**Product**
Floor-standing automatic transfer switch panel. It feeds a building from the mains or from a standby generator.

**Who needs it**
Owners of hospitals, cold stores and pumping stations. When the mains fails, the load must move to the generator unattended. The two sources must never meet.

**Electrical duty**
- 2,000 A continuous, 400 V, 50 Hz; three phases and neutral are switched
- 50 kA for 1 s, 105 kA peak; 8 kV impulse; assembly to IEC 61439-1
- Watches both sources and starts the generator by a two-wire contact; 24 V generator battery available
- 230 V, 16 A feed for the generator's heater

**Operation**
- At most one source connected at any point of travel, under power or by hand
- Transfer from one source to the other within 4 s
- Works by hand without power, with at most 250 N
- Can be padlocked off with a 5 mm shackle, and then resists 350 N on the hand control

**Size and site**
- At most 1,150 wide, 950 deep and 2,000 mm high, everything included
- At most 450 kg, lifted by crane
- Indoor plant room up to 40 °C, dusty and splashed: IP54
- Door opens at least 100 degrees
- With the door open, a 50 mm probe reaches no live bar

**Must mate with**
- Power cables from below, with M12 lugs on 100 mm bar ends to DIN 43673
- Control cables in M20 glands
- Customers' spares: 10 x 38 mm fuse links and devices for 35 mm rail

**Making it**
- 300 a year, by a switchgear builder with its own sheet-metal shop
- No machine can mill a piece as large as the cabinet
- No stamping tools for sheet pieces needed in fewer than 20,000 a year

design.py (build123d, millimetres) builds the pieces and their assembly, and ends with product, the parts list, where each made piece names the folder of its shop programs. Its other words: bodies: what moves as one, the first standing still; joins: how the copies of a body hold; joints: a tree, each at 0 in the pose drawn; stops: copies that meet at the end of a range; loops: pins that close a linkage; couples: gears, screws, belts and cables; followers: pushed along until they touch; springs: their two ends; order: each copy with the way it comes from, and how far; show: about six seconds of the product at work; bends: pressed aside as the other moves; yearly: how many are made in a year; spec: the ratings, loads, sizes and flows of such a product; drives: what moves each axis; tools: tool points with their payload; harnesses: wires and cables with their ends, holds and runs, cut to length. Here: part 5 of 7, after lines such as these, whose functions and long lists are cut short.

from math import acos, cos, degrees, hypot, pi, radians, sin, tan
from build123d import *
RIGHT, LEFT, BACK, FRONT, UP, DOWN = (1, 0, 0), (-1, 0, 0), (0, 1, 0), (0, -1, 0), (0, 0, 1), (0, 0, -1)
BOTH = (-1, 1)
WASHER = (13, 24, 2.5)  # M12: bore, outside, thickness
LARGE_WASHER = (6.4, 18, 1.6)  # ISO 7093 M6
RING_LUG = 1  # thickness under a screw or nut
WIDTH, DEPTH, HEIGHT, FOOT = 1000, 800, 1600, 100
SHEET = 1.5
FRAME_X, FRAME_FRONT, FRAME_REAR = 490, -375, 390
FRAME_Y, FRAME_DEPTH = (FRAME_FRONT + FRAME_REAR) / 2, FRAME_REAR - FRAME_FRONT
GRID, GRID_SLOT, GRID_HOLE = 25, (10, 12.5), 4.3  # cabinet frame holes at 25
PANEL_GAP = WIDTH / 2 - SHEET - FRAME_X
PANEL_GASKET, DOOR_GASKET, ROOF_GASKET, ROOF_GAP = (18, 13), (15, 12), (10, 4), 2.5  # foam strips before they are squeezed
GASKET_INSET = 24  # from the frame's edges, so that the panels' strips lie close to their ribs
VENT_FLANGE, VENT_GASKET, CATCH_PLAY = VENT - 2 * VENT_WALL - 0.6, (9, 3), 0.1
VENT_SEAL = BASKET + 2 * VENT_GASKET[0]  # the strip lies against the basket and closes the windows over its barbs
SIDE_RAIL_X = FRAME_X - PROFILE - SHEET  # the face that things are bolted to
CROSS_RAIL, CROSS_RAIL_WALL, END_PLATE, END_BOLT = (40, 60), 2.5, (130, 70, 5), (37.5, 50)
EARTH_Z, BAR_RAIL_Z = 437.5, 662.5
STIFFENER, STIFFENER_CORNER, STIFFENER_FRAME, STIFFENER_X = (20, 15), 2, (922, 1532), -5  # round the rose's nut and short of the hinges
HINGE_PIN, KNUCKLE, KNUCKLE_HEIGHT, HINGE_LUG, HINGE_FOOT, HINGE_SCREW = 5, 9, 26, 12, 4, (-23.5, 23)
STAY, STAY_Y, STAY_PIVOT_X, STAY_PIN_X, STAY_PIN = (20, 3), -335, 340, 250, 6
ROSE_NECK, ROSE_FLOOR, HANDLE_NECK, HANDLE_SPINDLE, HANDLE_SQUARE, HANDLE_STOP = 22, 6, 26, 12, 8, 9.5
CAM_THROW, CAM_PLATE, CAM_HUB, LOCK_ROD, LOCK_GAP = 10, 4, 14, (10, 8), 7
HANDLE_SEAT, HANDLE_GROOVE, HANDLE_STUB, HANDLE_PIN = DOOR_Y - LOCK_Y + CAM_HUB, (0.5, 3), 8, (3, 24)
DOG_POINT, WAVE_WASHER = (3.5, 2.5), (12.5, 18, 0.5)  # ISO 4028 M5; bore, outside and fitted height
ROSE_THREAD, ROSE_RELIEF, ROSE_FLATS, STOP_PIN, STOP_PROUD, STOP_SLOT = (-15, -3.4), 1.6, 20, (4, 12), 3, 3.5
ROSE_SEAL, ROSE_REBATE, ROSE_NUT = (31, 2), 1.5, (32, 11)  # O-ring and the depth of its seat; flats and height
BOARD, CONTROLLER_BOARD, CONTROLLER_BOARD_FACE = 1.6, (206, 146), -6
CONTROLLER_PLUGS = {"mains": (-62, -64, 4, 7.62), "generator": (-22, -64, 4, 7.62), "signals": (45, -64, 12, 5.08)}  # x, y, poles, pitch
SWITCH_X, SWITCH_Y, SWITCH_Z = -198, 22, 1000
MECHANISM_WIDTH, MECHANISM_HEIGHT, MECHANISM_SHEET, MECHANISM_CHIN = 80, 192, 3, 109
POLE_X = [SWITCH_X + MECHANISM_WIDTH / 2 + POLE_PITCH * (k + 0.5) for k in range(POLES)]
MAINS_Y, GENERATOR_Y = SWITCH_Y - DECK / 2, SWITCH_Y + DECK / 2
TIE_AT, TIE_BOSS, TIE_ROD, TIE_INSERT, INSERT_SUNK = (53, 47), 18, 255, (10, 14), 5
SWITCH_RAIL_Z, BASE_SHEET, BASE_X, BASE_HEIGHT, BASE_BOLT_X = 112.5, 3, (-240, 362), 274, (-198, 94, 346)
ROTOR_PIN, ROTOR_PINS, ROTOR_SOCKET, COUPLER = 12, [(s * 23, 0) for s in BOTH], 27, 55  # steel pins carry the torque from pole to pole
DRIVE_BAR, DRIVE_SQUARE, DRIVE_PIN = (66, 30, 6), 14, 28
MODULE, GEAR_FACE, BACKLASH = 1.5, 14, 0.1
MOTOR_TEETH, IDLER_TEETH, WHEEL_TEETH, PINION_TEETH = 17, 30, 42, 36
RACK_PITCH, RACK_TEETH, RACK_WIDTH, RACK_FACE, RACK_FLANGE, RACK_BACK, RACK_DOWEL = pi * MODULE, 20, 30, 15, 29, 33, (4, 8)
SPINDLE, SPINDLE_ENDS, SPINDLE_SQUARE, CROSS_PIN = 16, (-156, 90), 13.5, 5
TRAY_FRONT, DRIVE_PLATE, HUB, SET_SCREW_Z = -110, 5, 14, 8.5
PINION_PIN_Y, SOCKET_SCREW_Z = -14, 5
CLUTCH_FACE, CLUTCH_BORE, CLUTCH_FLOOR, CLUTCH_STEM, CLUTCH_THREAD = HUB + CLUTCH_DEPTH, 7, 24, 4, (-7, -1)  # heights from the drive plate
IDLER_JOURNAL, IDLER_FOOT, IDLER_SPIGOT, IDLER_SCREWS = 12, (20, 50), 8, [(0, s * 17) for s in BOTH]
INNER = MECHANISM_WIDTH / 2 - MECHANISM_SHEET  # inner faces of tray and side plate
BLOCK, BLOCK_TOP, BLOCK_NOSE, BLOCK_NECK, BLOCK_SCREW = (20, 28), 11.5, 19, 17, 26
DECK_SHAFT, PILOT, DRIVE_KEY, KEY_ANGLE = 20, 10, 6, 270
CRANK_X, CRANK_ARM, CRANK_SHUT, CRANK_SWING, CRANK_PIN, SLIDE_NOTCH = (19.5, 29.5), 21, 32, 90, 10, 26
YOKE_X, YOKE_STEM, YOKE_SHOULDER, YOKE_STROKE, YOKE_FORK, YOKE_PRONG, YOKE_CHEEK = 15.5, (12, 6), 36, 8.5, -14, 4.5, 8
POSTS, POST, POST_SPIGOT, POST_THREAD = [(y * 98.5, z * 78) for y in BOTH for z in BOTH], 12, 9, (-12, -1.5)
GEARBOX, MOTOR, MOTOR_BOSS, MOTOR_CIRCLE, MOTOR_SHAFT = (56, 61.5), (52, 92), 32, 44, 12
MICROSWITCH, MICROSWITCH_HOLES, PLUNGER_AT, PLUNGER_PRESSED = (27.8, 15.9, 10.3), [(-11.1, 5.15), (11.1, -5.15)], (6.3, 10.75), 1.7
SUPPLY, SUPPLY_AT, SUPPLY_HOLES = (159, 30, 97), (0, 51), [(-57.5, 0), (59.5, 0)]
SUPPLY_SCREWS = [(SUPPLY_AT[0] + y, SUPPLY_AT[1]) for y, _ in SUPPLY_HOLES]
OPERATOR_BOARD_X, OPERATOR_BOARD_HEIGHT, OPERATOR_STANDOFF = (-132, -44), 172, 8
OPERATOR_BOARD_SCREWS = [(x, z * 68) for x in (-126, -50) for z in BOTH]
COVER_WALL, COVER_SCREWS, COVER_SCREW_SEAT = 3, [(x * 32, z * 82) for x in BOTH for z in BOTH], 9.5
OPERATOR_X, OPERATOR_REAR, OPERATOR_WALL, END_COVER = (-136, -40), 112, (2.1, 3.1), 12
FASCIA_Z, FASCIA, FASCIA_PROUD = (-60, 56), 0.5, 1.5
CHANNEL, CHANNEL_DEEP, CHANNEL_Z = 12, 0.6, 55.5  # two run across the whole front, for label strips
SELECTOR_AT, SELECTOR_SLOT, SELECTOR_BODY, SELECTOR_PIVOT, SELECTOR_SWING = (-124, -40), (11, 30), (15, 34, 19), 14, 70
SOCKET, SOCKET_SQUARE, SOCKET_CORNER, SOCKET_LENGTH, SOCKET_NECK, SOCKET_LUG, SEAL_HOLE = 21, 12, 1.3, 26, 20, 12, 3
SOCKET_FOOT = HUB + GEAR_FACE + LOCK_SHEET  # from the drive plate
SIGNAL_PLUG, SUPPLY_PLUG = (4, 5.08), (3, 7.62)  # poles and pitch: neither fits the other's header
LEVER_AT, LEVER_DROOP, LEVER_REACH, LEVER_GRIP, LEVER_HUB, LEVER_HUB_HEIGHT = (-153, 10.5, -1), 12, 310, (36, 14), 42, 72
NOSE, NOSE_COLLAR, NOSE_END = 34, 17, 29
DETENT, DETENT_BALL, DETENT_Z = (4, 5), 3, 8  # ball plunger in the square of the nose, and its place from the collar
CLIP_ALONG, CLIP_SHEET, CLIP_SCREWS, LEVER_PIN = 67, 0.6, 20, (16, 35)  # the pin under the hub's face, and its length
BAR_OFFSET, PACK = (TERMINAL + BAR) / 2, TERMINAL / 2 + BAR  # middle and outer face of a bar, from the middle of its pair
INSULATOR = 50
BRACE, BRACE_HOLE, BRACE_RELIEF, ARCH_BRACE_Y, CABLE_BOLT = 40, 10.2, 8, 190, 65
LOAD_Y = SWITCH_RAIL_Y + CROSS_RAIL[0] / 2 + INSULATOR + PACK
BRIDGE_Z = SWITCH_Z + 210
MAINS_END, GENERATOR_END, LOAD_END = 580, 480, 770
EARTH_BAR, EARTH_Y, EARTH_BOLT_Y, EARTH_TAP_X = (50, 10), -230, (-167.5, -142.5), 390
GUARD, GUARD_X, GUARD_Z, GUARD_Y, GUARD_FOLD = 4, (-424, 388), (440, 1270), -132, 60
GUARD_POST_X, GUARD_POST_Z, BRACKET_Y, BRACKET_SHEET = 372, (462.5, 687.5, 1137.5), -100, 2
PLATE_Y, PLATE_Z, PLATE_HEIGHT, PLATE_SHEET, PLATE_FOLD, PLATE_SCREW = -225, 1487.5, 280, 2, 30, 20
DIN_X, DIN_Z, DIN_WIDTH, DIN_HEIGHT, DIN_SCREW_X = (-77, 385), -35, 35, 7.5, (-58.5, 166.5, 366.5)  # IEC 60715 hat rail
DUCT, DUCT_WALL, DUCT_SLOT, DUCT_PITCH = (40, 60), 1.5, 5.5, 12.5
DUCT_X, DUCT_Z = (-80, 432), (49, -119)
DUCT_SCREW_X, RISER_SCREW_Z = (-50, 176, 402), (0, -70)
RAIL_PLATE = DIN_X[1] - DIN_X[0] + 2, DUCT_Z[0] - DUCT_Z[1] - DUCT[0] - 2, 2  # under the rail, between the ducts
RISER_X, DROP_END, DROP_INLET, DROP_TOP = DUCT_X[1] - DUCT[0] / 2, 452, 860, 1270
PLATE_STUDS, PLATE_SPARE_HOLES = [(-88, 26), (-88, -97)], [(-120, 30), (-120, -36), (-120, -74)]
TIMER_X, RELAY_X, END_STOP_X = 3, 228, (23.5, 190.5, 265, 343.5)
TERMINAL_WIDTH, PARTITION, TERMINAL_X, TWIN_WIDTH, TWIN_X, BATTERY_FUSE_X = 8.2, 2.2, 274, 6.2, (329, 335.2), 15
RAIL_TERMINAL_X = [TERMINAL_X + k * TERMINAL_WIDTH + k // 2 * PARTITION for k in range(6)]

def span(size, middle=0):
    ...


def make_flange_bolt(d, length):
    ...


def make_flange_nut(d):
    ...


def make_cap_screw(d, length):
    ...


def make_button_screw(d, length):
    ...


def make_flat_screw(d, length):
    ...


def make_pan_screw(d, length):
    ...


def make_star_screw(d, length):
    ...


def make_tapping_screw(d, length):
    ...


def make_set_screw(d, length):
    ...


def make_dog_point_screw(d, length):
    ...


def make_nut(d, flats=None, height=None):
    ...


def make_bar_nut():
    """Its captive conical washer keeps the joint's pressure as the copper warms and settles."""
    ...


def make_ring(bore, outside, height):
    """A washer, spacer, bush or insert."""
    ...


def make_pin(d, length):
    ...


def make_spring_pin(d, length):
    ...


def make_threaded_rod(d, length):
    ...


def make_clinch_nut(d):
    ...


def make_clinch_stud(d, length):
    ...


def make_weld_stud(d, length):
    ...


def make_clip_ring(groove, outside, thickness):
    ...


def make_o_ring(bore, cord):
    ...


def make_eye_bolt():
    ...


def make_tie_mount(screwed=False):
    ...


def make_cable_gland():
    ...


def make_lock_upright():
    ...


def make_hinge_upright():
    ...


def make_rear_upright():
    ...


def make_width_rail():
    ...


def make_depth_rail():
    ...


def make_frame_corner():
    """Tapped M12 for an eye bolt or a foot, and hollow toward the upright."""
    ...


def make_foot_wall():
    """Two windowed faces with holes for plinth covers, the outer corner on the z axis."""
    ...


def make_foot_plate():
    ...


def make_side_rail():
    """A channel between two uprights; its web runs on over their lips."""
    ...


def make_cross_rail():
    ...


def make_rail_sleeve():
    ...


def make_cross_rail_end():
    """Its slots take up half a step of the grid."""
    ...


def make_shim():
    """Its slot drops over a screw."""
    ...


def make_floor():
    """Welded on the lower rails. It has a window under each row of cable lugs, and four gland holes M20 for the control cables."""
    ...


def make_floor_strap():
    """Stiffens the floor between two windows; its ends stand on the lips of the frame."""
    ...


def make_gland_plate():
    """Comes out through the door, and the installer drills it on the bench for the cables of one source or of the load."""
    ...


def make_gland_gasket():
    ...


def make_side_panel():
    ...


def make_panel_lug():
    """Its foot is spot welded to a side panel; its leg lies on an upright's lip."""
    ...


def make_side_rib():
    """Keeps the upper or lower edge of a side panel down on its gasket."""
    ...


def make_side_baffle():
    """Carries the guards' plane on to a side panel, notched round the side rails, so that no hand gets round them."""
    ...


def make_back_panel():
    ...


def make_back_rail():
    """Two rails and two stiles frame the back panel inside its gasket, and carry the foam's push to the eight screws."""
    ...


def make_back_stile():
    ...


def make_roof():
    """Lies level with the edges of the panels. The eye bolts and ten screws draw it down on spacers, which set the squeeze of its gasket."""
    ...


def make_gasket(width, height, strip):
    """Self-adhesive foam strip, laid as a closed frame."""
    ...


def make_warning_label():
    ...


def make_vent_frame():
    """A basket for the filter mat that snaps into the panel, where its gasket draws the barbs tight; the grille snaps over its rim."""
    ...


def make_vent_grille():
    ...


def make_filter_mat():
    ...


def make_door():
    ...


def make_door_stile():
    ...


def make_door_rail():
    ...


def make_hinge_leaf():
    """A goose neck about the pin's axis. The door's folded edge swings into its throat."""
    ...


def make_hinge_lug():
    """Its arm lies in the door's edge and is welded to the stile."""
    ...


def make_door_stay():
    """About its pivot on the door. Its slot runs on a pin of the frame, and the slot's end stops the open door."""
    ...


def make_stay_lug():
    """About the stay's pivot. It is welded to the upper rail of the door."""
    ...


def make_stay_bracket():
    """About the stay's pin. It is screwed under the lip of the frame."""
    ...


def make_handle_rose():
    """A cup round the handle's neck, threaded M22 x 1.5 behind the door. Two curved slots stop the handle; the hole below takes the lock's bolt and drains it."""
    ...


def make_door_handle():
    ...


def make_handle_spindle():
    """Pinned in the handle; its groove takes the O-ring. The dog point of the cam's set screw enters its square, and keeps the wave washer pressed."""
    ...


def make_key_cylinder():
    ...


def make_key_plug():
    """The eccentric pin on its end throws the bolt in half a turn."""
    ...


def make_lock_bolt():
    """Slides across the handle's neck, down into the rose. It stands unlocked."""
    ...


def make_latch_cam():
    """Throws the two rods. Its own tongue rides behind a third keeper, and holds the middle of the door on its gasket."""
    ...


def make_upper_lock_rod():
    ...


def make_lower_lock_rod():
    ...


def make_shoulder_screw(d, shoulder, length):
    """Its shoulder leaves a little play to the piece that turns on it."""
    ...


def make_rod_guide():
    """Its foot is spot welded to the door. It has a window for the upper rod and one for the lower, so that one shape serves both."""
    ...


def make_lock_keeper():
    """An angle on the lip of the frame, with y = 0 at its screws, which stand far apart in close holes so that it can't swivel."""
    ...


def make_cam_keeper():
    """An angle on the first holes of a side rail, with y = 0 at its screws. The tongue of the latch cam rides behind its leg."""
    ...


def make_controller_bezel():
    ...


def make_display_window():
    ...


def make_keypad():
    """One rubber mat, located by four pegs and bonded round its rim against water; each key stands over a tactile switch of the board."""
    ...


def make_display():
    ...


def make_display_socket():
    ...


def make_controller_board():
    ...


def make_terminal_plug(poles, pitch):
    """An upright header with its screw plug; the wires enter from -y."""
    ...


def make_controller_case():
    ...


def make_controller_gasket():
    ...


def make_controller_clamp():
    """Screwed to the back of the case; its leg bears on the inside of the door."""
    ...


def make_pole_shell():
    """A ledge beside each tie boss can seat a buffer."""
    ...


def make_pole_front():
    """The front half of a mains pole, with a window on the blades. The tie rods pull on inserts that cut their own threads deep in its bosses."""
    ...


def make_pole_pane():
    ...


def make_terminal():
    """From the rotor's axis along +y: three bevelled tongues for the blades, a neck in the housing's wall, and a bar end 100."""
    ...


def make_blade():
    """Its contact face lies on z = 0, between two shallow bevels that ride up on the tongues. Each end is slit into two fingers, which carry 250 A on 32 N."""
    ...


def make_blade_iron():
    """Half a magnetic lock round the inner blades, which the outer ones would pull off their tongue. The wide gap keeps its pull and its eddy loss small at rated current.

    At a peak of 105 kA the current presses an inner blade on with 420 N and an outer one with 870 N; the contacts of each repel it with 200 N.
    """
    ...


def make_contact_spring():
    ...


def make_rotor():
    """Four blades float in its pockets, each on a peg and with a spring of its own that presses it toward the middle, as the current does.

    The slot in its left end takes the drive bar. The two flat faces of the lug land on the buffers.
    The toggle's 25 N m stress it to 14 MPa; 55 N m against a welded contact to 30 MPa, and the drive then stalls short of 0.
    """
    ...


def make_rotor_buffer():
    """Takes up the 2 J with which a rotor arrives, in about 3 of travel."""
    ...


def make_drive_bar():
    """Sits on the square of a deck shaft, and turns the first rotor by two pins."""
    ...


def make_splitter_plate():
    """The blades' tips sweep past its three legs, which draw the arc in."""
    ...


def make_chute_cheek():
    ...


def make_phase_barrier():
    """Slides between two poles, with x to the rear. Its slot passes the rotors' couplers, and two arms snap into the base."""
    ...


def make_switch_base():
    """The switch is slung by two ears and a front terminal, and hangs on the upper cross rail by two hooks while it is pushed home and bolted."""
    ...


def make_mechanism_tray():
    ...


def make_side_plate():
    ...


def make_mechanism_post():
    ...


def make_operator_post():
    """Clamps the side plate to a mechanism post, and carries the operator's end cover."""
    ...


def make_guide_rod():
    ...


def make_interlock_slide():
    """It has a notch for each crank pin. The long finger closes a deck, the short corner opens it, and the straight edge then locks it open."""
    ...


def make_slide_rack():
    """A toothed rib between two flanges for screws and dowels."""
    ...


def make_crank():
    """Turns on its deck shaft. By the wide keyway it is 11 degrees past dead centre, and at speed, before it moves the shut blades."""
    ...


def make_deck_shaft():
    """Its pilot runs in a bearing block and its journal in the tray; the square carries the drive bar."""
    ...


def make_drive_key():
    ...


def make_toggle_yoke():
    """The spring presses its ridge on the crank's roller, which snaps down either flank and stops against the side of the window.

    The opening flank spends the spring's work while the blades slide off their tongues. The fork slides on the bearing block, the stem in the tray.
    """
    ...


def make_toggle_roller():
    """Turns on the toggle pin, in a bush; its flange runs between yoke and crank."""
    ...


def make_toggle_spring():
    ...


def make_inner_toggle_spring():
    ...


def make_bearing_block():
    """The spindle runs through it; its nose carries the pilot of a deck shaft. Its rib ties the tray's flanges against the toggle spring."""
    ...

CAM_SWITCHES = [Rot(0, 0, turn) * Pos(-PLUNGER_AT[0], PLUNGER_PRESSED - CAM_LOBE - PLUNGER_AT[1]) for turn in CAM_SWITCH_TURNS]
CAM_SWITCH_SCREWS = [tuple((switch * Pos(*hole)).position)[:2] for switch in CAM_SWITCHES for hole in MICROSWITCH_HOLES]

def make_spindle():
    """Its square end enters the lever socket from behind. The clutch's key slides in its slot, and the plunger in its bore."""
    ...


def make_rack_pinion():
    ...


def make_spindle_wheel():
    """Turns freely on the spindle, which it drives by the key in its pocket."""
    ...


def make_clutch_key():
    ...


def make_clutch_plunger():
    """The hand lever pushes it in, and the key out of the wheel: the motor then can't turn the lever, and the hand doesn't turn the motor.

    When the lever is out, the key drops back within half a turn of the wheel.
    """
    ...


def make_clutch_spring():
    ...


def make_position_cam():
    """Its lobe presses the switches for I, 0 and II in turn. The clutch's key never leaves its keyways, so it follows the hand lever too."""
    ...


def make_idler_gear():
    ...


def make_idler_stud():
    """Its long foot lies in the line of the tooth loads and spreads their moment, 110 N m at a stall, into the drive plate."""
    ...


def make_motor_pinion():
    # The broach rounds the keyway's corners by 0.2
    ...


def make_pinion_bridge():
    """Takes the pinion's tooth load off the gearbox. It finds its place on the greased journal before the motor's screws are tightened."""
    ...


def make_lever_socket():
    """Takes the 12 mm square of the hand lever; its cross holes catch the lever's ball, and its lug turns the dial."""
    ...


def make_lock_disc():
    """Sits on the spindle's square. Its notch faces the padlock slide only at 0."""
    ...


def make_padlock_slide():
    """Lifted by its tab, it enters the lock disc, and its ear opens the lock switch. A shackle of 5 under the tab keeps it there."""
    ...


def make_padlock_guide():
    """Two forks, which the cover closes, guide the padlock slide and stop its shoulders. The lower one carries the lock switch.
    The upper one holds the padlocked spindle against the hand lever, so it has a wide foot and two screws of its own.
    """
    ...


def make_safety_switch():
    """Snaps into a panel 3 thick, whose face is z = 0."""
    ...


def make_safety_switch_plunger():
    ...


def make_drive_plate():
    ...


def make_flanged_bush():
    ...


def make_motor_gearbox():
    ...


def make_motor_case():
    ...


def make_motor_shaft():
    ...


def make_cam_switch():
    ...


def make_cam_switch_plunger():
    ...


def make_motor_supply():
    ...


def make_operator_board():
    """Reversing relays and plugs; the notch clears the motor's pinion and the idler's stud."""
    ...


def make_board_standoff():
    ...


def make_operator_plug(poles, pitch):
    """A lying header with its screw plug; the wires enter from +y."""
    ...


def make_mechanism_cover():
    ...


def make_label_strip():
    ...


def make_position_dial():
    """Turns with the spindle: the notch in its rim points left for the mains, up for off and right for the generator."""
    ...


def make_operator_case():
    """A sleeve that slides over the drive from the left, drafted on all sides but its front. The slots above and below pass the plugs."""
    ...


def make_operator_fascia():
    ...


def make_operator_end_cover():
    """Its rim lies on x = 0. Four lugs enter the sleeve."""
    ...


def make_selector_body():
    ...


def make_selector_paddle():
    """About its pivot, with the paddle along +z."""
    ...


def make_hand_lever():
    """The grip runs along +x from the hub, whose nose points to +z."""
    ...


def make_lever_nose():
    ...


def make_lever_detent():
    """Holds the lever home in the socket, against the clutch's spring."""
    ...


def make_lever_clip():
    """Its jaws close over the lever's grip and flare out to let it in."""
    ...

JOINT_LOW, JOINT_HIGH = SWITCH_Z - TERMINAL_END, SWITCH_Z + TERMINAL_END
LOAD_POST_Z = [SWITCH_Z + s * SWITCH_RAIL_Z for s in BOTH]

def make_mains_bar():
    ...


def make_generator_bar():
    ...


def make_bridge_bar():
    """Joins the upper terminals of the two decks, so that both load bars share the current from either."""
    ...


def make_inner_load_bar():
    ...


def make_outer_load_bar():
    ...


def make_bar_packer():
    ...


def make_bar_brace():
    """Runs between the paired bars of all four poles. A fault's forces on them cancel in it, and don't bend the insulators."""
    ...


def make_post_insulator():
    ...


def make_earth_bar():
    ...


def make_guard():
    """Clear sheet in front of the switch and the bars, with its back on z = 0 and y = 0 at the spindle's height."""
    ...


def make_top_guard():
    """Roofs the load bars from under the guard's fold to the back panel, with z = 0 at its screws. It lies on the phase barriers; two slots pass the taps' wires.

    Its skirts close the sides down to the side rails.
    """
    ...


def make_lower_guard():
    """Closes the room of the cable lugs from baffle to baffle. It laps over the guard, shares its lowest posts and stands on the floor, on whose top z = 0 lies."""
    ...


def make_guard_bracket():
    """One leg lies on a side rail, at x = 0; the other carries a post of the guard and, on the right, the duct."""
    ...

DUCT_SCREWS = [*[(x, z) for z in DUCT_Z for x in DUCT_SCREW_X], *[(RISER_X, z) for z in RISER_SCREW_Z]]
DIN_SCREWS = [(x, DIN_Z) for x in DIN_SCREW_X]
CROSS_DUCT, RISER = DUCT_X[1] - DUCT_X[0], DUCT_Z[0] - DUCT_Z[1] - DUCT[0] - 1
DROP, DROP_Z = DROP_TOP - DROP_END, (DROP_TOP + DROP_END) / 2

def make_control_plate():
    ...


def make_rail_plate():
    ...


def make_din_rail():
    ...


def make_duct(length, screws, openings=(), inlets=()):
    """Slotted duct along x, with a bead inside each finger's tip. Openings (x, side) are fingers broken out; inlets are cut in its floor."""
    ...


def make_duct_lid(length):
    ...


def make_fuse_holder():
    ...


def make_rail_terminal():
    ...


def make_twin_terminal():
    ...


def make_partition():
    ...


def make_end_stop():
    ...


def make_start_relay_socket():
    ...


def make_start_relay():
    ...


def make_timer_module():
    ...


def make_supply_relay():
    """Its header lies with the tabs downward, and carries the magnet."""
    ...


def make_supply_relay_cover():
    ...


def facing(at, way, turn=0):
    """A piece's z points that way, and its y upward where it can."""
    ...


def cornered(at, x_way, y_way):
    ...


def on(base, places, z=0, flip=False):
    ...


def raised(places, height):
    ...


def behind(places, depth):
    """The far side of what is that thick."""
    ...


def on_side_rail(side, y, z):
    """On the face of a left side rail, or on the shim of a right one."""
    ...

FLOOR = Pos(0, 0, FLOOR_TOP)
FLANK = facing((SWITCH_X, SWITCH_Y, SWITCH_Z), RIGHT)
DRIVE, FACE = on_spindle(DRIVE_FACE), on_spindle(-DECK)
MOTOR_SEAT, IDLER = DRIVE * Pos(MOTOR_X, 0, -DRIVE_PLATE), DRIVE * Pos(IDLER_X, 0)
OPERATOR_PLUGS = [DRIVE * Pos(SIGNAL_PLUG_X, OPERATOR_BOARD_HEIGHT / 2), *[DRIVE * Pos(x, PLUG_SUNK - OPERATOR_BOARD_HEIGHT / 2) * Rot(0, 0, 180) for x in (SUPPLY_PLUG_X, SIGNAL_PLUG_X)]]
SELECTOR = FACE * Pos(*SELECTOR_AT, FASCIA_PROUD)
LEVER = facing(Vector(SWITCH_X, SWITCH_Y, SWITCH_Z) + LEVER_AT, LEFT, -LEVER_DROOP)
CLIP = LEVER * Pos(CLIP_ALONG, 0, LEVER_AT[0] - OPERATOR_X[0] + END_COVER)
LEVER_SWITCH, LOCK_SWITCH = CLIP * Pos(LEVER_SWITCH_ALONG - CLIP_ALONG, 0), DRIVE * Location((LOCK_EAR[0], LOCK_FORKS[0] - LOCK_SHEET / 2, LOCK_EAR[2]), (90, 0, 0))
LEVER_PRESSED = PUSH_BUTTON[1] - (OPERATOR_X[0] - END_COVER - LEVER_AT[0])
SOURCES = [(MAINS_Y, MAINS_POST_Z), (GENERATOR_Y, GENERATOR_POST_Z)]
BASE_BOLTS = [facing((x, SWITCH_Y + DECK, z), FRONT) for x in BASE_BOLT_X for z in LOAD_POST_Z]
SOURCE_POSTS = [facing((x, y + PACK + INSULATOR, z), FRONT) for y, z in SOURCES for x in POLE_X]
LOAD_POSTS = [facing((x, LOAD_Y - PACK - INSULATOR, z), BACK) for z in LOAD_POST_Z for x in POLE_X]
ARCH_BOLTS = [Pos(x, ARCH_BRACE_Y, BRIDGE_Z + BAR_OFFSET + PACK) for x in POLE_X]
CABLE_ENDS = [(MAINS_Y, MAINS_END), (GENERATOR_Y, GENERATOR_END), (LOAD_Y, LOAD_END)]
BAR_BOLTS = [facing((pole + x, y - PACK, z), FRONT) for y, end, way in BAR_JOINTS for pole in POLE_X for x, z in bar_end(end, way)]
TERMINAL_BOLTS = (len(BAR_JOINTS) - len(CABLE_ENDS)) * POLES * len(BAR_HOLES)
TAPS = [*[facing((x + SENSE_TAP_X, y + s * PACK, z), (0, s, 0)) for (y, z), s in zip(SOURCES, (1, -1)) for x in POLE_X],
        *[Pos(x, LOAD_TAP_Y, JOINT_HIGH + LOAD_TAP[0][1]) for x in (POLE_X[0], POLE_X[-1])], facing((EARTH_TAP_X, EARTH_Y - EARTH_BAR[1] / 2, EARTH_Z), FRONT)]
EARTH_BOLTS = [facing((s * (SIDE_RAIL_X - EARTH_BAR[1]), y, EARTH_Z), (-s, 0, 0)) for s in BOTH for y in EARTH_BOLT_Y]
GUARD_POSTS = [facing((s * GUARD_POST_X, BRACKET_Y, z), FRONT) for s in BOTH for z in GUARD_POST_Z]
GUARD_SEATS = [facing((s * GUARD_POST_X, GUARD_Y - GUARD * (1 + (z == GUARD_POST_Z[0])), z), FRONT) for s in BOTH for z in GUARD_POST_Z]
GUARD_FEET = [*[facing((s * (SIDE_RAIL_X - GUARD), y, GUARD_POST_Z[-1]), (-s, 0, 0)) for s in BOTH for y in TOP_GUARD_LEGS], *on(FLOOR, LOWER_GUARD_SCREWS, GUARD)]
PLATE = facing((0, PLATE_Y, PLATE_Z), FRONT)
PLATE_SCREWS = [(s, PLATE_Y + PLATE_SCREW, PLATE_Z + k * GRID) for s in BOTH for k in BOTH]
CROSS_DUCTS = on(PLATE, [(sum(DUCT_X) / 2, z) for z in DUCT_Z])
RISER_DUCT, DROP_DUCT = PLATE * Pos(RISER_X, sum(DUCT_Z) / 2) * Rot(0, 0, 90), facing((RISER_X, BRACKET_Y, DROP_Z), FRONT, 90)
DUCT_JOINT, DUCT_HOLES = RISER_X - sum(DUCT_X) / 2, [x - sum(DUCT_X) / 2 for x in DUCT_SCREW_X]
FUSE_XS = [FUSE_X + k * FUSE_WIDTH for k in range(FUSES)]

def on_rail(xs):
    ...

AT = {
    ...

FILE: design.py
    "Motor pinion": raised([MOTOR_SEAT], DRIVE_PLATE),
    "Pinion set screw": [MOTOR_SEAT * Pos(-MOTOR_SHAFT / 2 - 5, 0, DRIVE_PLATE + SET_SCREW_Z) * Rot(0, -90, 0)],
    "Pinion bridge": raised([MOTOR_SEAT], DRIVE_PLATE),
    "Idler stud": [IDLER],
    "Idler screw": on(IDLER, IDLER_SCREWS, -DRIVE_PLATE, True),
    "Idler gear": [IDLER * Pos(0, 0, HUB) * Rot(0, 0, 180 / IDLER_TEETH)],
    "Idler bush": raised([IDLER], HUB + 1),
    "Idler clip": raised([IDLER], HUB + GEAR_FACE + 0.25),
    "Position cam": [DRIVE],
    "Spindle wheel": [DRIVE],
    "Clutch key": raised([DRIVE], CLUTCH_FACE),
    "Clutch plunger": raised([DRIVE], CLUTCH_FACE),
    "Clutch spring": raised([DRIVE], CLUTCH_FLOOR),
    "Lock disc": raised([DRIVE], HUB + GEAR_FACE),
    "Padlock guide": [DRIVE],
    "Padlock slide": [DRIVE],
    "Safety switch": [LEVER_SWITCH, LOCK_SWITCH],
    "Safety switch plunger": [LEVER_SWITCH * Pos(0, 0, -LEVER_PRESSED), LOCK_SWITCH],
    "Lever socket": raised([DRIVE], SOCKET_FOOT),
    "Socket set screw": [DRIVE * Pos(SOCKET_SQUARE / 2 - 0.05 + 5, 0, SOCKET_FOOT + SOCKET_SCREW_Z) * Rot(0, 90, 0)],
    "Cam switch": [DRIVE * switch for switch in CAM_SWITCHES],
    "Cam switch plunger": [DRIVE * switch * Pos(0, -PLUNGER_PRESSED * (k == 0)) for k, switch in enumerate(CAM_SWITCHES)],
    "Cam switch screw": on(DRIVE, CAM_SWITCH_SCREWS, MICROSWITCH[2]),
    "Motor supply": [FLANK * Pos(*SUPPLY_AT, -MECHANISM_WIDTH / 2)],
    "Supply screw": on(FLANK, SUPPLY_SCREWS, -INNER),
    "Board standoff": on(DRIVE, OPERATOR_BOARD_SCREWS),
    "Operator board": raised([DRIVE], OPERATOR_STANDOFF),
    "Operator board screw": on(DRIVE, OPERATOR_BOARD_SCREWS, OPERATOR_STANDOFF + BOARD),
    "Operator plug": raised(OPERATOR_PLUGS[::2], OPERATOR_STANDOFF + BOARD),
    "Supply plug": raised(OPERATOR_PLUGS[1:2], OPERATOR_STANDOFF + BOARD),
    "Operator post": on(FLANK, POSTS, -MECHANISM_WIDTH / 2, True),
    "Operator case": [FACE],
    "Operator fascia": raised([FACE], FASCIA_PROUD - FASCIA),
    "Selector body": [SELECTOR],
    "Selector paddle": [SELECTOR * Pos(0, 0, -SELECTOR_PIVOT) * Rot(-SELECTOR_SWING / 2, 0, 0)],
    "Operator end cover": [FACE * Pos(OPERATOR_X[0], 0)],
    "End cover screw": on(FLANK, POSTS, OPERATOR_X[0] - END_COVER, True),
    "Mechanism cover": [FACE],
    "Label strip": [FACE * Rot(0, 0, turn) * Pos(0, -CHANNEL_Z, -CHANNEL_DEEP) for turn in (0, 180)],
    "Cover screw": on(FACE, COVER_SCREWS, -COVER_SCREW_SEAT),
    "Position dial": [FACE],
    "Lever clip": [CLIP],
    "Clip screw": on(CLIP, [(x, 0) for x in span(CLIP_SCREWS)], CLIP_SHEET),
    "Hand lever": [LEVER],
    "Lever nose": raised([LEVER], LEVER_HUB_HEIGHT),
    "Lever detent": [LEVER * Pos(0, 0.1 - SOCKET_SQUARE / 2, LEVER_HUB_HEIGHT + NOSE_COLLAR + DETENT_Z) * Rot(90, 0, 0)],
    "Lever pin": [LEVER * Pos(0, -LEVER_PIN[1] / 2, LEVER_HUB_HEIGHT - LEVER_PIN[0]) * Rot(90, 0, 0)],
    # Bars
    "Base bolt": BASE_BOLTS,
    "Base nut": behind(BASE_BOLTS, BASE_SHEET + CROSS_RAIL[0]),
    "Post insulator": SOURCE_POSTS + LOAD_POSTS,
    "Insulator bolt": behind(SOURCE_POSTS + LOAD_POSTS, CROSS_RAIL[0]),
    "Support bolt": raised(SOURCE_POSTS + LOAD_POSTS, INSULATOR + 2 * PACK) + ARCH_BOLTS,
    "Brace nut": behind(ARCH_BOLTS, 2 * PACK),
    "Bar brace": [*[facing((0, y, z), FRONT) for y, z in SOURCES + [(LOAD_Y, z) for z in LOAD_POST_Z]], Pos(0, ARCH_BRACE_Y, BRIDGE_Z + BAR_OFFSET)],
    "Mains bar": [facing((x, MAINS_Y + s * BAR_OFFSET, MAINS_END), FRONT) for s in BOTH for x in POLE_X],
    "Generator bar": [facing((x, GENERATOR_Y + s * BAR_OFFSET, GENERATOR_END), FRONT) for s in BOTH for x in POLE_X],
    "Bridge bar": [Pos(x, MAINS_Y + BAR_OFFSET, JOINT_HIGH) for x in POLE_X],
    "Inner load bar": [Pos(x, GENERATOR_Y + BAR_OFFSET, JOINT_HIGH) for x in POLE_X],
    "Outer load bar": [Pos(x, MAINS_Y - BAR_OFFSET, JOINT_HIGH) for x in POLE_X],
    "Bar packer": [facing((x, y, z), FRONT) for y, z in CABLE_ENDS for x in POLE_X],
    "Bar bolt": BAR_BOLTS[:TERMINAL_BOLTS],
    "Cable bolt": BAR_BOLTS[TERMINAL_BOLTS:],
    "Bar nut": behind(BAR_BOLTS, 2 * PACK),
    "Earth bar": [Pos(0, EARTH_Y, EARTH_Z)],
    "Earth bar bolt": EARTH_BOLTS,
    "Earth bar nut": behind(EARTH_BOLTS, EARTH_BAR[1] + SHEET),
    "Tap screw": raised(TAPS, RING_LUG),
    # Guard
    "Guard bracket": [cornered((s * SIDE_RAIL_X, BRACKET_Y, z), (-s, 0, 0), BACK) for s in BOTH for z in GUARD_POST_Z],
    "Bracket screw": [facing((s * (SIDE_RAIL_X - BRACKET_SHEET), BRACKET_Y + PLATE_SCREW + k * GRID, z), (-s, 0, 0)) for s in BOTH for z in GUARD_POST_Z for k in (0, 1)],
    "Guard post": GUARD_POSTS,
    "Guard washer": GUARD_SEATS + GUARD_FEET,
    "Guard screw": behind(GUARD_POSTS, BRACKET_SHEET) + raised(GUARD_SEATS, LARGE_WASHER[2]),
    "Guard": [facing((0, GUARD_Y, SWITCH_Z), FRONT)],
    "Top guard": [Pos(0, 0, GUARD_POST_Z[-1])],
    "Lower guard": [FLOOR],
    "Guard foot screw": raised(GUARD_FEET, LARGE_WASHER[2]),
    # Control plate
    "Control plate": [PLATE],
    "Control plate screw": raised([on_side_rail(*screw) for screw in PLATE_SCREWS], PLATE_SHEET),
    "Plate stud": on(PLATE, PLATE_STUDS, -PLATE_SHEET),
    "Plate stud nut": on(PLATE, PLATE_STUDS, RING_LUG),
    "Rail plate": [PLATE],
    "DIN rail": on(PLATE, [(sum(DIN_X) / 2, DIN_Z)], RAIL_PLATE[2]),
    "DIN rail screw": on(PLATE, DIN_SCREWS, RAIL_PLATE[2] + 1),

    "Upper duct": CROSS_DUCTS[:1],
    "Lower duct": CROSS_DUCTS[1:],
    "Riser duct": [RISER_DUCT],
    "Drop duct": [DROP_DUCT],
    "Duct screw": on(PLATE, DUCT_SCREWS, DUCT_WALL) + on(DROP_DUCT, [(z - DROP_Z, 0) for z in GUARD_POST_Z], DUCT_WALL),
    "Duct lid": CROSS_DUCTS,
    "Riser lid": [RISER_DUCT],
    "Drop lid": [DROP_DUCT],
    "Fuse holder": on_rail(FUSE_XS),
    "Rail terminal": on_rail(RAIL_TERMINAL_X),
    "Twin terminal": on_rail(TWIN_X),
    "Fuse terminal": on_rail([BATTERY_FUSE_X]),
    "Partition": on_rail([x + (TERMINAL_WIDTH + PARTITION) / 2 for x in RAIL_TERMINAL_X[1::2]]),
    "End stop": on_rail(END_STOP_X),
    "Start relay socket": on_rail([TIMER_X]),
    "Start relay": on_rail([TIMER_X]),
    "Timer module": on_rail([TIMER_X]),
    "Supply relay": on_rail([RELAY_X]),
    "Supply relay cover": on_rail([RELAY_X]),
    "Supply relay contacts": on_rail([RELAY_X]),
}


def placed(piece, places):
    return [place * piece for place in places]


if __name__ == "__main__":
    assembly = Compound(children=[
        *placed(make_lock_upright(), AT["Lock upright"]),  # Lock upright
        *placed(make_hinge_upright(), AT["Hinge upright"]),  # Hinge upright
        *placed(make_rear_upright(), AT["Rear upright"]),  # Rear upright
        *placed(make_width_rail(), AT["Width rail"]),  # Width rail
        *placed(make_depth_rail(), AT["Depth rail"]),  # Depth rail
        *placed(make_frame_corner(), AT["Frame corner"]),  # Frame corner
        *placed(make_foot_wall(), AT["Foot wall"]),  # Foot wall
        *placed(make_foot_plate(), AT["Foot plate"]),  # Foot plate
        *placed(make_flange_bolt(12, 25), AT["Foot bolt"]),  # Foot bolt
        *placed(make_floor(), AT["Floor"]),  # Floor
        *placed(make_floor_strap(), AT["Floor strap"]),  # Floor strap
        *placed(make_gland_plate(), AT["Gland plate"]),  # Gland plate
        *placed(make_gland_gasket(), AT["Gland gasket"]),  # Gland gasket
        *placed(make_tapping_screw(5.5, 13), AT["Gland plate screw"]),  # Gland plate screw
        *placed(make_cable_gland(), AT["Cable gland"]),  # Cable gland
        *placed(make_nut(20, 26, 6), AT["Gland nut"]),  # Gland nut
        *placed(make_side_rail(), AT["Side rail"]),  # Side rail
        *placed(make_tapping_screw(5.5, 13), AT["Side rail screw"]),  # Side rail screw
        *placed(make_cross_rail(), AT["Cross rail"]),  # Cross rail
        *placed(make_rail_sleeve(), AT["Rail sleeve"]),  # Rail sleeve
        *placed(make_cross_rail_end(), AT["Cross rail end"]),  # Cross rail end
        *placed(make_flange_bolt(8, 20), AT["Rail bolt"]),  # Rail bolt
        *placed(make_flange_nut(8), AT["Rail nut"]),  # Rail nut
        *placed(make_shim(), AT["Shim"]),  # Shim
        *placed(make_side_panel(), AT["Side panel"]),  # Side panel
        *placed(make_panel_lug(), AT["Panel lug"]),  # Panel lug
        *placed(make_tapping_screw(5.5, 13), AT["Lug screw"]),  # Lug screw
        *placed(make_side_rib(), AT["Side rib"]),  # Side rib
        *placed(make_side_baffle(), AT["Side baffle"]),  # Side baffle
        *placed(make_gasket(FRAME_DEPTH - 2 * GASKET_INSET, HEIGHT - 2 * GASKET_INSET, PANEL_GASKET), AT["Side gasket"]),  # Side gasket
        *placed(make_vent_frame(), AT["Vent frame"]),  # Vent frame
        *placed(make_gasket(VENT_SEAL, VENT_SEAL, VENT_GASKET), AT["Vent gasket"]),  # Vent gasket
        *placed(make_filter_mat(), AT["Filter mat"]),  # Filter mat
        *placed(make_vent_grille(), AT["Vent grille"]),  # Vent grille
        *placed(make_back_panel(), AT["Back panel"]),  # Back panel
        *placed(make_back_rail(), AT["Back rail"]),  # Back rail
        *placed(make_back_stile(), AT["Back stile"]),  # Back stile
        *placed(make_gasket(2 * (FRAME_X - GASKET_INSET), HEIGHT - 2 * GASKET_INSET, PANEL_GASKET), AT["Back gasket"]),  # Back gasket
        *placed(make_clinch_nut(6), AT["Back nut"]),  # Back nut
        *placed(make_ring(6, 10, PANEL_GAP), AT["Back spacer"]),  # Back spacer
        *placed(make_button_screw(6, 20), AT["Back screw"]),  # Back screw
        *placed(make_roof(), AT["Roof"]),  # Roof
        *placed(make_gasket(2 * FRAME_X - 65, FRAME_DEPTH - 65, ROOF_GASKET), AT["Roof gasket"]),  # Roof gasket
        *placed(make_ring(*WASHER), AT["Roof washer"]),  # Roof washer
        *placed(make_ring(6, 12, ROOF_GAP), AT["Roof spacer"]),  # Roof spacer
        *placed(make_tapping_screw(5.5, 13), AT["Roof screw"]),  # Roof screw
        *placed(make_ring(*WASHER), AT["Eye washer"]),  # Eye washer
        *placed(make_eye_bolt(), AT["Eye bolt"]),  # Eye bolt
        *placed(make_weld_stud(6, 12), AT["Panel stud"]),  # Panel stud
        *placed(make_flange_nut(6), AT["Panel stud nut"]),  # Panel stud nut
        *placed(make_tapping_screw(5.5, 13), AT["Earth strap screw"]),  # Earth strap screw
        *placed(make_warning_label(), AT["Warning label"]),  # Warning label
        *placed(make_door(), AT["Door"]),  # Door
        *placed(make_door_stile(), AT["Door stile"]),  # Door stile
        *placed(make_door_rail(), AT["Door rail"]),  # Door rail
        *placed(make_gasket(*STIFFENER_FRAME, DOOR_GASKET), AT["Door gasket"]),  # Door gasket
        *placed(make_hinge_leaf(), AT["Hinge leaf"]),  # Hinge leaf
        *placed(make_hinge_lug(), AT["Hinge lug"]),  # Hinge lug
        *placed(make_pin(HINGE_PIN, 50), AT["Hinge pin"]),  # Hinge pin
        *placed(make_clinch_nut(5), AT["Hinge nut"]),  # Hinge nut
        *placed(make_button_screw(5, 10), AT["Hinge screw"]),  # Hinge screw
        *placed(make_stay_lug(), AT["Stay lug"]),  # Stay lug
        *placed(make_stay_bracket(), AT["Stay bracket"]),  # Stay bracket
        *placed(make_tapping_screw(5.5, 16), AT["Stay bracket screw"]),  # Stay bracket screw
        *placed(make_door_stay(), AT["Door stay"]),  # Door stay
        *placed(make_shoulder_screw(5, STAY_PIN, STAY[1]), AT["Stay screw"]),  # Stay screw
        *placed(make_handle_rose(), AT["Handle rose"]),  # Handle rose
        *placed(make_o_ring(*ROSE_SEAL), AT["Rose seal"]),  # Rose seal
        *placed(make_nut(ROSE_NECK, *ROSE_NUT), AT["Rose nut"]),  # Rose nut
        *placed(make_door_handle(), AT["Door handle"]),  # Door handle
        *placed(make_handle_spindle(), AT["Handle spindle"]),  # Handle spindle
        *placed(make_pin(*HANDLE_PIN), AT["Handle pin"]),  # Handle pin
        *placed(make_pin(*STOP_PIN), AT["Handle stop pin"]),  # Handle stop pin
        *placed(make_key_cylinder(), AT["Key cylinder"]),  # Key cylinder
        *placed(make_key_plug(), AT["Key plug"]),  # Key plug
        *placed(make_lock_bolt(), AT["Lock bolt"]),  # Lock bolt
        *placed(make_o_ring(9, 1.8), AT["Handle seal"]),  # Handle seal
        *placed(make_ring(*WAVE_WASHER), AT["Handle wave washer"]),  # Handle wave washer
        *placed(make_latch_cam(), AT["Latch cam"]),  # Latch cam
        *placed(make_dog_point_screw(5, 8), AT["Cam set screw"]),  # Cam set screw
        *placed(make_upper_lock_rod(), AT["Upper lock rod"]),  # Upper lock rod
        *placed(make_lower_lock_rod(), AT["Lower lock rod"]),  # Lower lock rod
        *placed(make_shoulder_screw(4, 5, CAM_PLATE), AT["Rod screw"]),  # Rod screw
        *placed(make_rod_guide(), AT["Rod guide"]),  # Rod guide
        *placed(make_lock_keeper(), AT["Lock keeper"]),  # Lock keeper
        *placed(make_cam_keeper(), AT["Cam keeper"]),  # Cam keeper
        *placed(make_tapping_screw(5.5, 16), AT["Keeper screw"]),  # Keeper screw
        *placed(make_weld_stud(6, 12), AT["Door stud"]),  # Door stud
        *placed(make_flange_nut(6), AT["Door stud nut"]),  # Door stud nut
        *placed(make_tie_mount(), AT["Tie mount"]),  # Tie mount
        *placed(make_tie_mount(screwed=True), AT["Tie saddle"]),  # Tie saddle
        *placed(make_pan_screw(4, 8), AT["Saddle screw"]),  # Saddle screw
        *placed(make_controller_bezel(), AT["Controller bezel"]),  # Controller bezel
        *placed(make_display_window(), AT["Display window"]),  # Display window
        *placed(make_keypad(), AT["Keypad"]),  # Keypad
        *placed(make_display(), AT["Display"]),  # Display
        *placed(make_tapping_screw(2.2, 6.5), AT["Display screw"]),  # Display screw
        *placed(make_controller_board(), AT["Controller board"]),  # Controller board
        *placed(make_display_socket(), AT["Display socket"]),  # Display socket
        *placed(make_tapping_screw(2.9, 9.5), AT["Controller board screw"]),  # Controller board screw
        *placed(make_terminal_plug(*CONTROLLER_PLUGS["mains"][2:]), AT["Voltage plug"]),  # Voltage plug
        *placed(make_terminal_plug(*CONTROLLER_PLUGS["signals"][2:]), AT["Control plug"]),  # Control plug
        *placed(make_controller_case(), AT["Controller case"]),  # Controller case
        *placed(make_tapping_screw(2.9, 13), AT["Case screw"]),  # Case screw
        *placed(make_controller_gasket(), AT["Controller gasket"]),  # Controller gasket
        *placed(make_controller_clamp(), AT["Controller clamp"]),  # Controller clamp
        *placed(make_tapping_screw(3.5, 9.5), AT["Clamp screw"]),  # Clamp screw
        *placed(make_switch_base(), AT["Switch base"]),  # Switch base
        *placed(make_pole_front(), AT["Pole front"]),  # Pole front
        *placed(make_pole_shell(), AT["Pole shell"]),  # Pole shell
        *placed(make_pole_pane(), AT["Pole pane"]),  # Pole pane
        *placed(make_ring(6, *TIE_INSERT), AT["Tie insert"]),  # Tie insert
        *placed(make_threaded_rod(6, TIE_ROD), AT["Tie rod"]),  # Tie rod
        *placed(make_flange_nut(6), AT["Tie nut"]),  # Tie nut
        *placed(make_terminal(), AT["Terminal"]),  # Terminal
        *placed(make_rotor(), AT["Rotor"]),  # Rotor
        *placed(make_rotor_buffer(), AT["Rotor buffer"]),  # Rotor buffer
        *placed(make_blade(), AT["Blade"]),  # Blade
        *placed(make_blade_iron(), AT["Blade iron"]),  # Blade iron
        *placed(make_contact_spring(), AT["Contact spring"]),  # Contact spring
        *placed(make_pin(ROTOR_PIN, COUPLER), AT["Rotor coupler"]),  # Rotor coupler
        *placed(make_drive_bar(), AT["Drive bar"]),  # Drive bar
        *placed(make_pin(ROTOR_PIN, DRIVE_PIN), AT["Drive pin"]),  # Drive pin
        *placed(make_splitter_plate(), AT["Splitter plate"]),  # Splitter plate
        *placed(make_chute_cheek(), AT["Chute cheek"]),  # Chute cheek
        *placed(make_phase_barrier(), AT["Phase barrier"]),  # Phase barrier
        *placed(make_mechanism_tray(), AT["Mechanism tray"]),  # Mechanism tray
        *placed(make_clinch_nut(6), AT["Tray nut"]),  # Tray nut
        *placed(make_clinch_nut(5), AT["Drive plate nut"]),  # Drive plate nut
        *placed(make_flange_bolt(6, 12), AT["Tray screw"]),  # Tray screw
        *placed(make_mechanism_post(), AT["Mechanism post"]),  # Mechanism post
        *placed(make_side_plate(), AT["Side plate"]),  # Side plate
        *placed(make_guide_rod(), AT["Guide rod"]),  # Guide rod
        *placed(make_button_screw(4, 10), AT["Guide rod screw"]),  # Guide rod screw
        *placed(make_interlock_slide(), AT["Interlock slide"]),  # Interlock slide
        *placed(make_slide_rack(), AT["Slide rack"]),  # Slide rack
        *placed(make_flat_screw(4, 8), AT["Rack screw"]),  # Rack screw
        *placed(make_pin(*RACK_DOWEL), AT["Rack dowel"]),  # Rack dowel
        *placed(make_deck_shaft(), AT["Deck shaft"]),  # Deck shaft
        *placed(make_drive_key(), AT["Drive key"]),  # Drive key
        *placed(make_crank(), AT["Crank"]),  # Crank
        *placed(make_pin(CRANK_PIN, 16), AT["Crank pin"]),  # Crank pin
        *placed(make_pin(CRANK_PIN, 18), AT["Toggle pin"]),  # Toggle pin
        *placed(make_toggle_roller(), AT["Toggle roller"]),  # Toggle roller
        *placed(make_ring(CRANK_PIN, CRANK_PIN + 2, YOKE_STEM[1]), AT["Roller bush"]),  # Roller bush
        *placed(make_toggle_yoke(), AT["Toggle yoke"]),  # Toggle yoke
        *placed(make_toggle_spring(), AT["Toggle spring"]),  # Toggle spring
        *placed(make_inner_toggle_spring(), AT["Inner toggle spring"]),  # Inner toggle spring
        *placed(make_bearing_block(), AT["Bearing block"]),  # Bearing block
        *placed(make_cap_screw(6, 14), AT["Block screw"]),  # Block screw
        *placed(make_button_screw(6, 14), AT["Rib screw"]),  # Rib screw
        *placed(make_ring(SPINDLE, SPINDLE + 2, BLOCK[0]), AT["Spindle bush"]),  # Spindle bush
        *placed(make_ring(PILOT, PILOT + 2, 8), AT["Pilot bush"]),  # Pilot bush
        *placed(make_spindle(), AT["Spindle"]),  # Spindle
        *placed(make_clip_ring(15.2, 20, 1), AT["Spindle circlip"]),  # Spindle circlip
        *placed(make_rack_pinion(), AT["Rack pinion"]),  # Rack pinion
        *placed(make_spring_pin(CROSS_PIN, 24), AT["Hub pin"]),  # Hub pin
        *placed(make_drive_plate(), AT["Drive plate"]),  # Drive plate
        *placed(make_cap_screw(5, 16), AT["Drive plate screw"]),  # Drive plate screw
        *placed(make_flanged_bush(), AT["Flanged bush"]),  # Flanged bush
        *placed(make_motor_gearbox(), AT["Motor gearbox"]),  # Motor gearbox
        *placed(make_motor_case(), AT["Motor case"]),  # Motor case
        *placed(make_motor_shaft(), AT["Motor shaft"]),  # Motor shaft
        *placed(make_button_screw(5, 16), AT["Motor screw"]),  # Motor screw
        *placed(make_motor_pinion(), AT["Motor pinion"]),  # Motor pinion
        *placed(make_set_screw(5, 5), AT["Pinion set screw"]),  # Pinion set screw
        *placed(make_pinion_bridge(), AT["Pinion bridge"]),  # Pinion bridge
        *placed(make_idler_stud(), AT["Idler stud"]),  # Idler stud
        *placed(make_cap_screw(8, 16), AT["Idler screw"]),  # Idler screw
        *placed(make_idler_gear(), AT["Idler gear"]),  # Idler gear
        *placed(make_ring(IDLER_JOURNAL, IDLER_JOURNAL + 2, 12), AT["Idler bush"]),  # Idler bush
        *placed(make_clip_ring(10, 20, 1.2), AT["Idler clip"]),  # Idler clip
        *placed(make_position_cam(), AT["Position cam"]),  # Position cam
        *placed(make_spindle_wheel(), AT["Spindle wheel"]),  # Spindle wheel
        *placed(make_clutch_key(), AT["Clutch key"]),  # Clutch key
        *placed(make_clutch_plunger(), AT["Clutch plunger"]),  # Clutch plunger
        *placed(make_clutch_spring(), AT["Clutch spring"]),  # Clutch spring
        *placed(make_lock_disc(), AT["Lock disc"]),  # Lock disc
        *placed(make_padlock_guide(), AT["Padlock guide"]),  # Padlock guide
        *placed(make_padlock_slide(), AT["Padlock slide"]),  # Padlock slide
        *placed(make_safety_switch(), AT["Safety switch"]),  # Safety switch
        *placed(make_safety_switch_plunger(), AT["Safety switch plunger"]),  # Safety switch plunger
        *placed(make_lever_socket(), AT["Lever socket"]),  # Lever socket
        *placed(make_set_screw(5, 5), AT["Socket set screw"]),  # Socket set screw
        *placed(make_cam_switch(), AT["Cam switch"]),  # Cam switch
        *placed(make_cam_switch_plunger(), AT["Cam switch plunger"]),  # Cam switch plunger
        *placed(make_pan_screw(3, 14), AT["Cam switch screw"]),  # Cam switch screw
        *placed(make_motor_supply(), AT["Motor supply"]),  # Motor supply
        *placed(make_pan_screw(3, 6), AT["Supply screw"]),  # Supply screw
        *placed(make_board_standoff(), AT["Board standoff"]),  # Board standoff
        *placed(make_operator_board(), AT["Operator board"]),  # Operator board
        *placed(make_pan_screw(3, 6), AT["Operator board screw"]),  # Operator board screw
        *placed(make_operator_plug(*SIGNAL_PLUG), AT["Operator plug"]),  # Operator plug
        *placed(make_operator_plug(*SUPPLY_PLUG), AT["Supply plug"]),  # Supply plug
        *placed(make_operator_post(), AT["Operator post"]),  # Operator post
        *placed(make_operator_case(), AT["Operator case"]),  # Operator case
        *placed(make_operator_fascia(), AT["Operator fascia"]),  # Operator fascia
        *placed(make_selector_body(), AT["Selector body"]),  # Selector body
        *placed(make_selector_paddle(), AT["Selector paddle"]),  # Selector paddle
        *placed(make_operator_end_cover(), AT["Operator end cover"]),  # Operator end cover
        *placed(make_button_screw(5, 12), AT["End cover screw"]),  # End cover screw
        *placed(make_mechanism_cover(), AT["Mechanism cover"]),  # Mechanism cover
        *placed(make_label_strip(), AT["Label strip"]),  # Label strip
        *placed(make_star_screw(4, 30), AT["Cover screw"]),  # Cover screw
        *placed(make_position_dial(), AT["Position dial"]),  # Position dial
        *placed(make_lever_clip(), AT["Lever clip"]),  # Lever clip
        *placed(make_tapping_screw(3.5, 9.5), AT["Clip screw"]),  # Clip screw
        *placed(make_hand_lever(), AT["Hand lever"]),  # Hand lever
        *placed(make_lever_nose(), AT["Lever nose"]),  # Lever nose
        *placed(make_lever_detent(), AT["Lever detent"]),  # Lever detent
        *placed(make_spring_pin(CROSS_PIN, LEVER_PIN[1]), AT["Lever pin"]),  # Lever pin
        *placed(make_flange_bolt(10, 60), AT["Base bolt"]),  # Base bolt
        *placed(make_flange_nut(10), AT["Base nut"]),  # Base nut
        *placed(make_post_insulator(), AT["Post insulator"]),  # Post insulator
        *placed(make_flange_bolt(10, 55), AT["Insulator bolt"]),  # Insulator bolt
        *placed(make_flange_bolt(10, 45), AT["Support bolt"]),  # Support bolt
        *placed(make_flange_nut(10), AT["Brace nut"]),  # Brace nut
        *placed(make_bar_brace(), AT["Bar brace"]),  # Bar brace
        *placed(make_mains_bar(), AT["Mains bar"]),  # Mains bar
        *placed(make_generator_bar(), AT["Generator bar"]),  # Generator bar
        *placed(make_bridge_bar(), AT["Bridge bar"]),  # Bridge bar
        *placed(make_inner_load_bar(), AT["Inner load bar"]),  # Inner load bar
        *placed(make_outer_load_bar(), AT["Outer load bar"]),  # Outer load bar
        *placed(make_bar_packer(), AT["Bar packer"]),  # Bar packer
        *placed(make_flange_bolt(12, 50), AT["Bar bolt"]),  # Bar bolt
        *placed(make_flange_bolt(12, CABLE_BOLT), AT["Cable bolt"]),  # Cable bolt
        *placed(make_bar_nut(), AT["Bar nut"]),  # Bar nut
        *placed(make_earth_bar(), AT["Earth bar"]),  # Earth bar
        *placed(make_flange_bolt(8, 25), AT["Earth bar bolt"]),  # Earth bar bolt
        *placed(make_flange_nut(8), AT["Earth bar nut"]),  # Earth bar nut
        *placed(make_flange_bolt(6, 10), AT["Tap screw"]),  # Tap screw
        *placed(make_guard_bracket(), AT["Guard bracket"]),  # Guard bracket
        *placed(make_tapping_screw(5.5, 13), AT["Bracket screw"]),  # Bracket screw
        *placed(make_nut(6, height=BRACKET_Y - GUARD_Y), AT["Guard post"]),  # Guard post
        *placed(make_ring(*LARGE_WASHER), AT["Guard washer"]),  # Guard washer
        *placed(make_button_screw(6, 16), AT["Guard screw"]),  # Guard screw
        *placed(make_guard(), AT["Guard"]),  # Guard
        *placed(make_top_guard(), AT["Top guard"]),  # Top guard
        *placed(make_lower_guard(), AT["Lower guard"]),  # Lower guard
        *placed(make_tapping_screw(5.5, 16), AT["Guard foot screw"]),  # Guard foot screw
        *placed(make_control_plate(), AT["Control plate"]),  # Control plate
        *placed(make_tapping_screw(5.5, 13), AT["Control plate screw"]),  # Control plate screw
        *placed(make_clinch_stud(6, 16), AT["Plate stud"]),  # Plate stud
        *placed(make_flange_nut(6), AT["Plate stud nut"]),  # Plate stud nut
        *placed(make_rail_plate(), AT["Rail plate"]),  # Rail plate
        *placed(make_din_rail(), AT["DIN rail"]),  # DIN rail
        *placed(make_tapping_screw(4.2, 9.5), AT["DIN rail screw"]),  # DIN rail screw
        *placed(make_duct(CROSS_DUCT, DUCT_HOLES, [(DUCT_JOINT, -1)]), AT["Upper duct"]),  # Upper duct
        *placed(make_duct(CROSS_DUCT, DUCT_HOLES, [(DUCT_JOINT, s) for s in BOTH]), AT["Lower duct"]),  # Lower duct
        *placed(make_duct(RISER, [z - sum(DUCT_Z) / 2 for z in RISER_SCREW_Z]), AT["Riser duct"]),  # Riser duct
        *placed(make_duct(DROP, [z - DROP_Z for z in GUARD_POST_Z], inlets=[DROP_INLET - DROP_Z]), AT["Drop duct"]),  # Drop duct
        *placed(make_tapping_screw(4.2, 9.5), AT["Duct screw"]),  # Duct screw
        *placed(make_duct_lid(CROSS_DUCT), AT["Duct lid"]),  # Duct lid
        *placed(make_duct_lid(RISER), AT["Riser lid"]),  # Riser lid
        *placed(make_duct_lid(DROP), AT["Drop lid"]),  # Drop lid
        *placed(make_fuse_holder(), AT["Fuse holder"]),  # Fuse holder
        *placed(make_rail_terminal(), AT["Rail terminal"]),  # Rail terminal
        *placed(make_twin_terminal(), AT["Twin terminal"]),  # Twin terminal
        *placed(make_twin_terminal(), AT["Fuse terminal"]),  # Fuse terminal
        *placed(make_partition(), AT["Partition"]),  # Partition
        *placed(make_end_stop(), AT["End stop"]),  # End stop
        *placed(make_start_relay_socket(), AT["Start relay socket"]),  # Start relay socket
        *placed(make_start_relay(), AT["Start relay"]),  # Start relay
        *placed(make_timer_module(), AT["Timer module"]),  # Timer module
        *placed(make_supply_relay(), AT["Supply relay"]),  # Supply relay
        *placed(make_supply_relay_cover(), AT["Supply relay cover"]),  # Supply relay cover
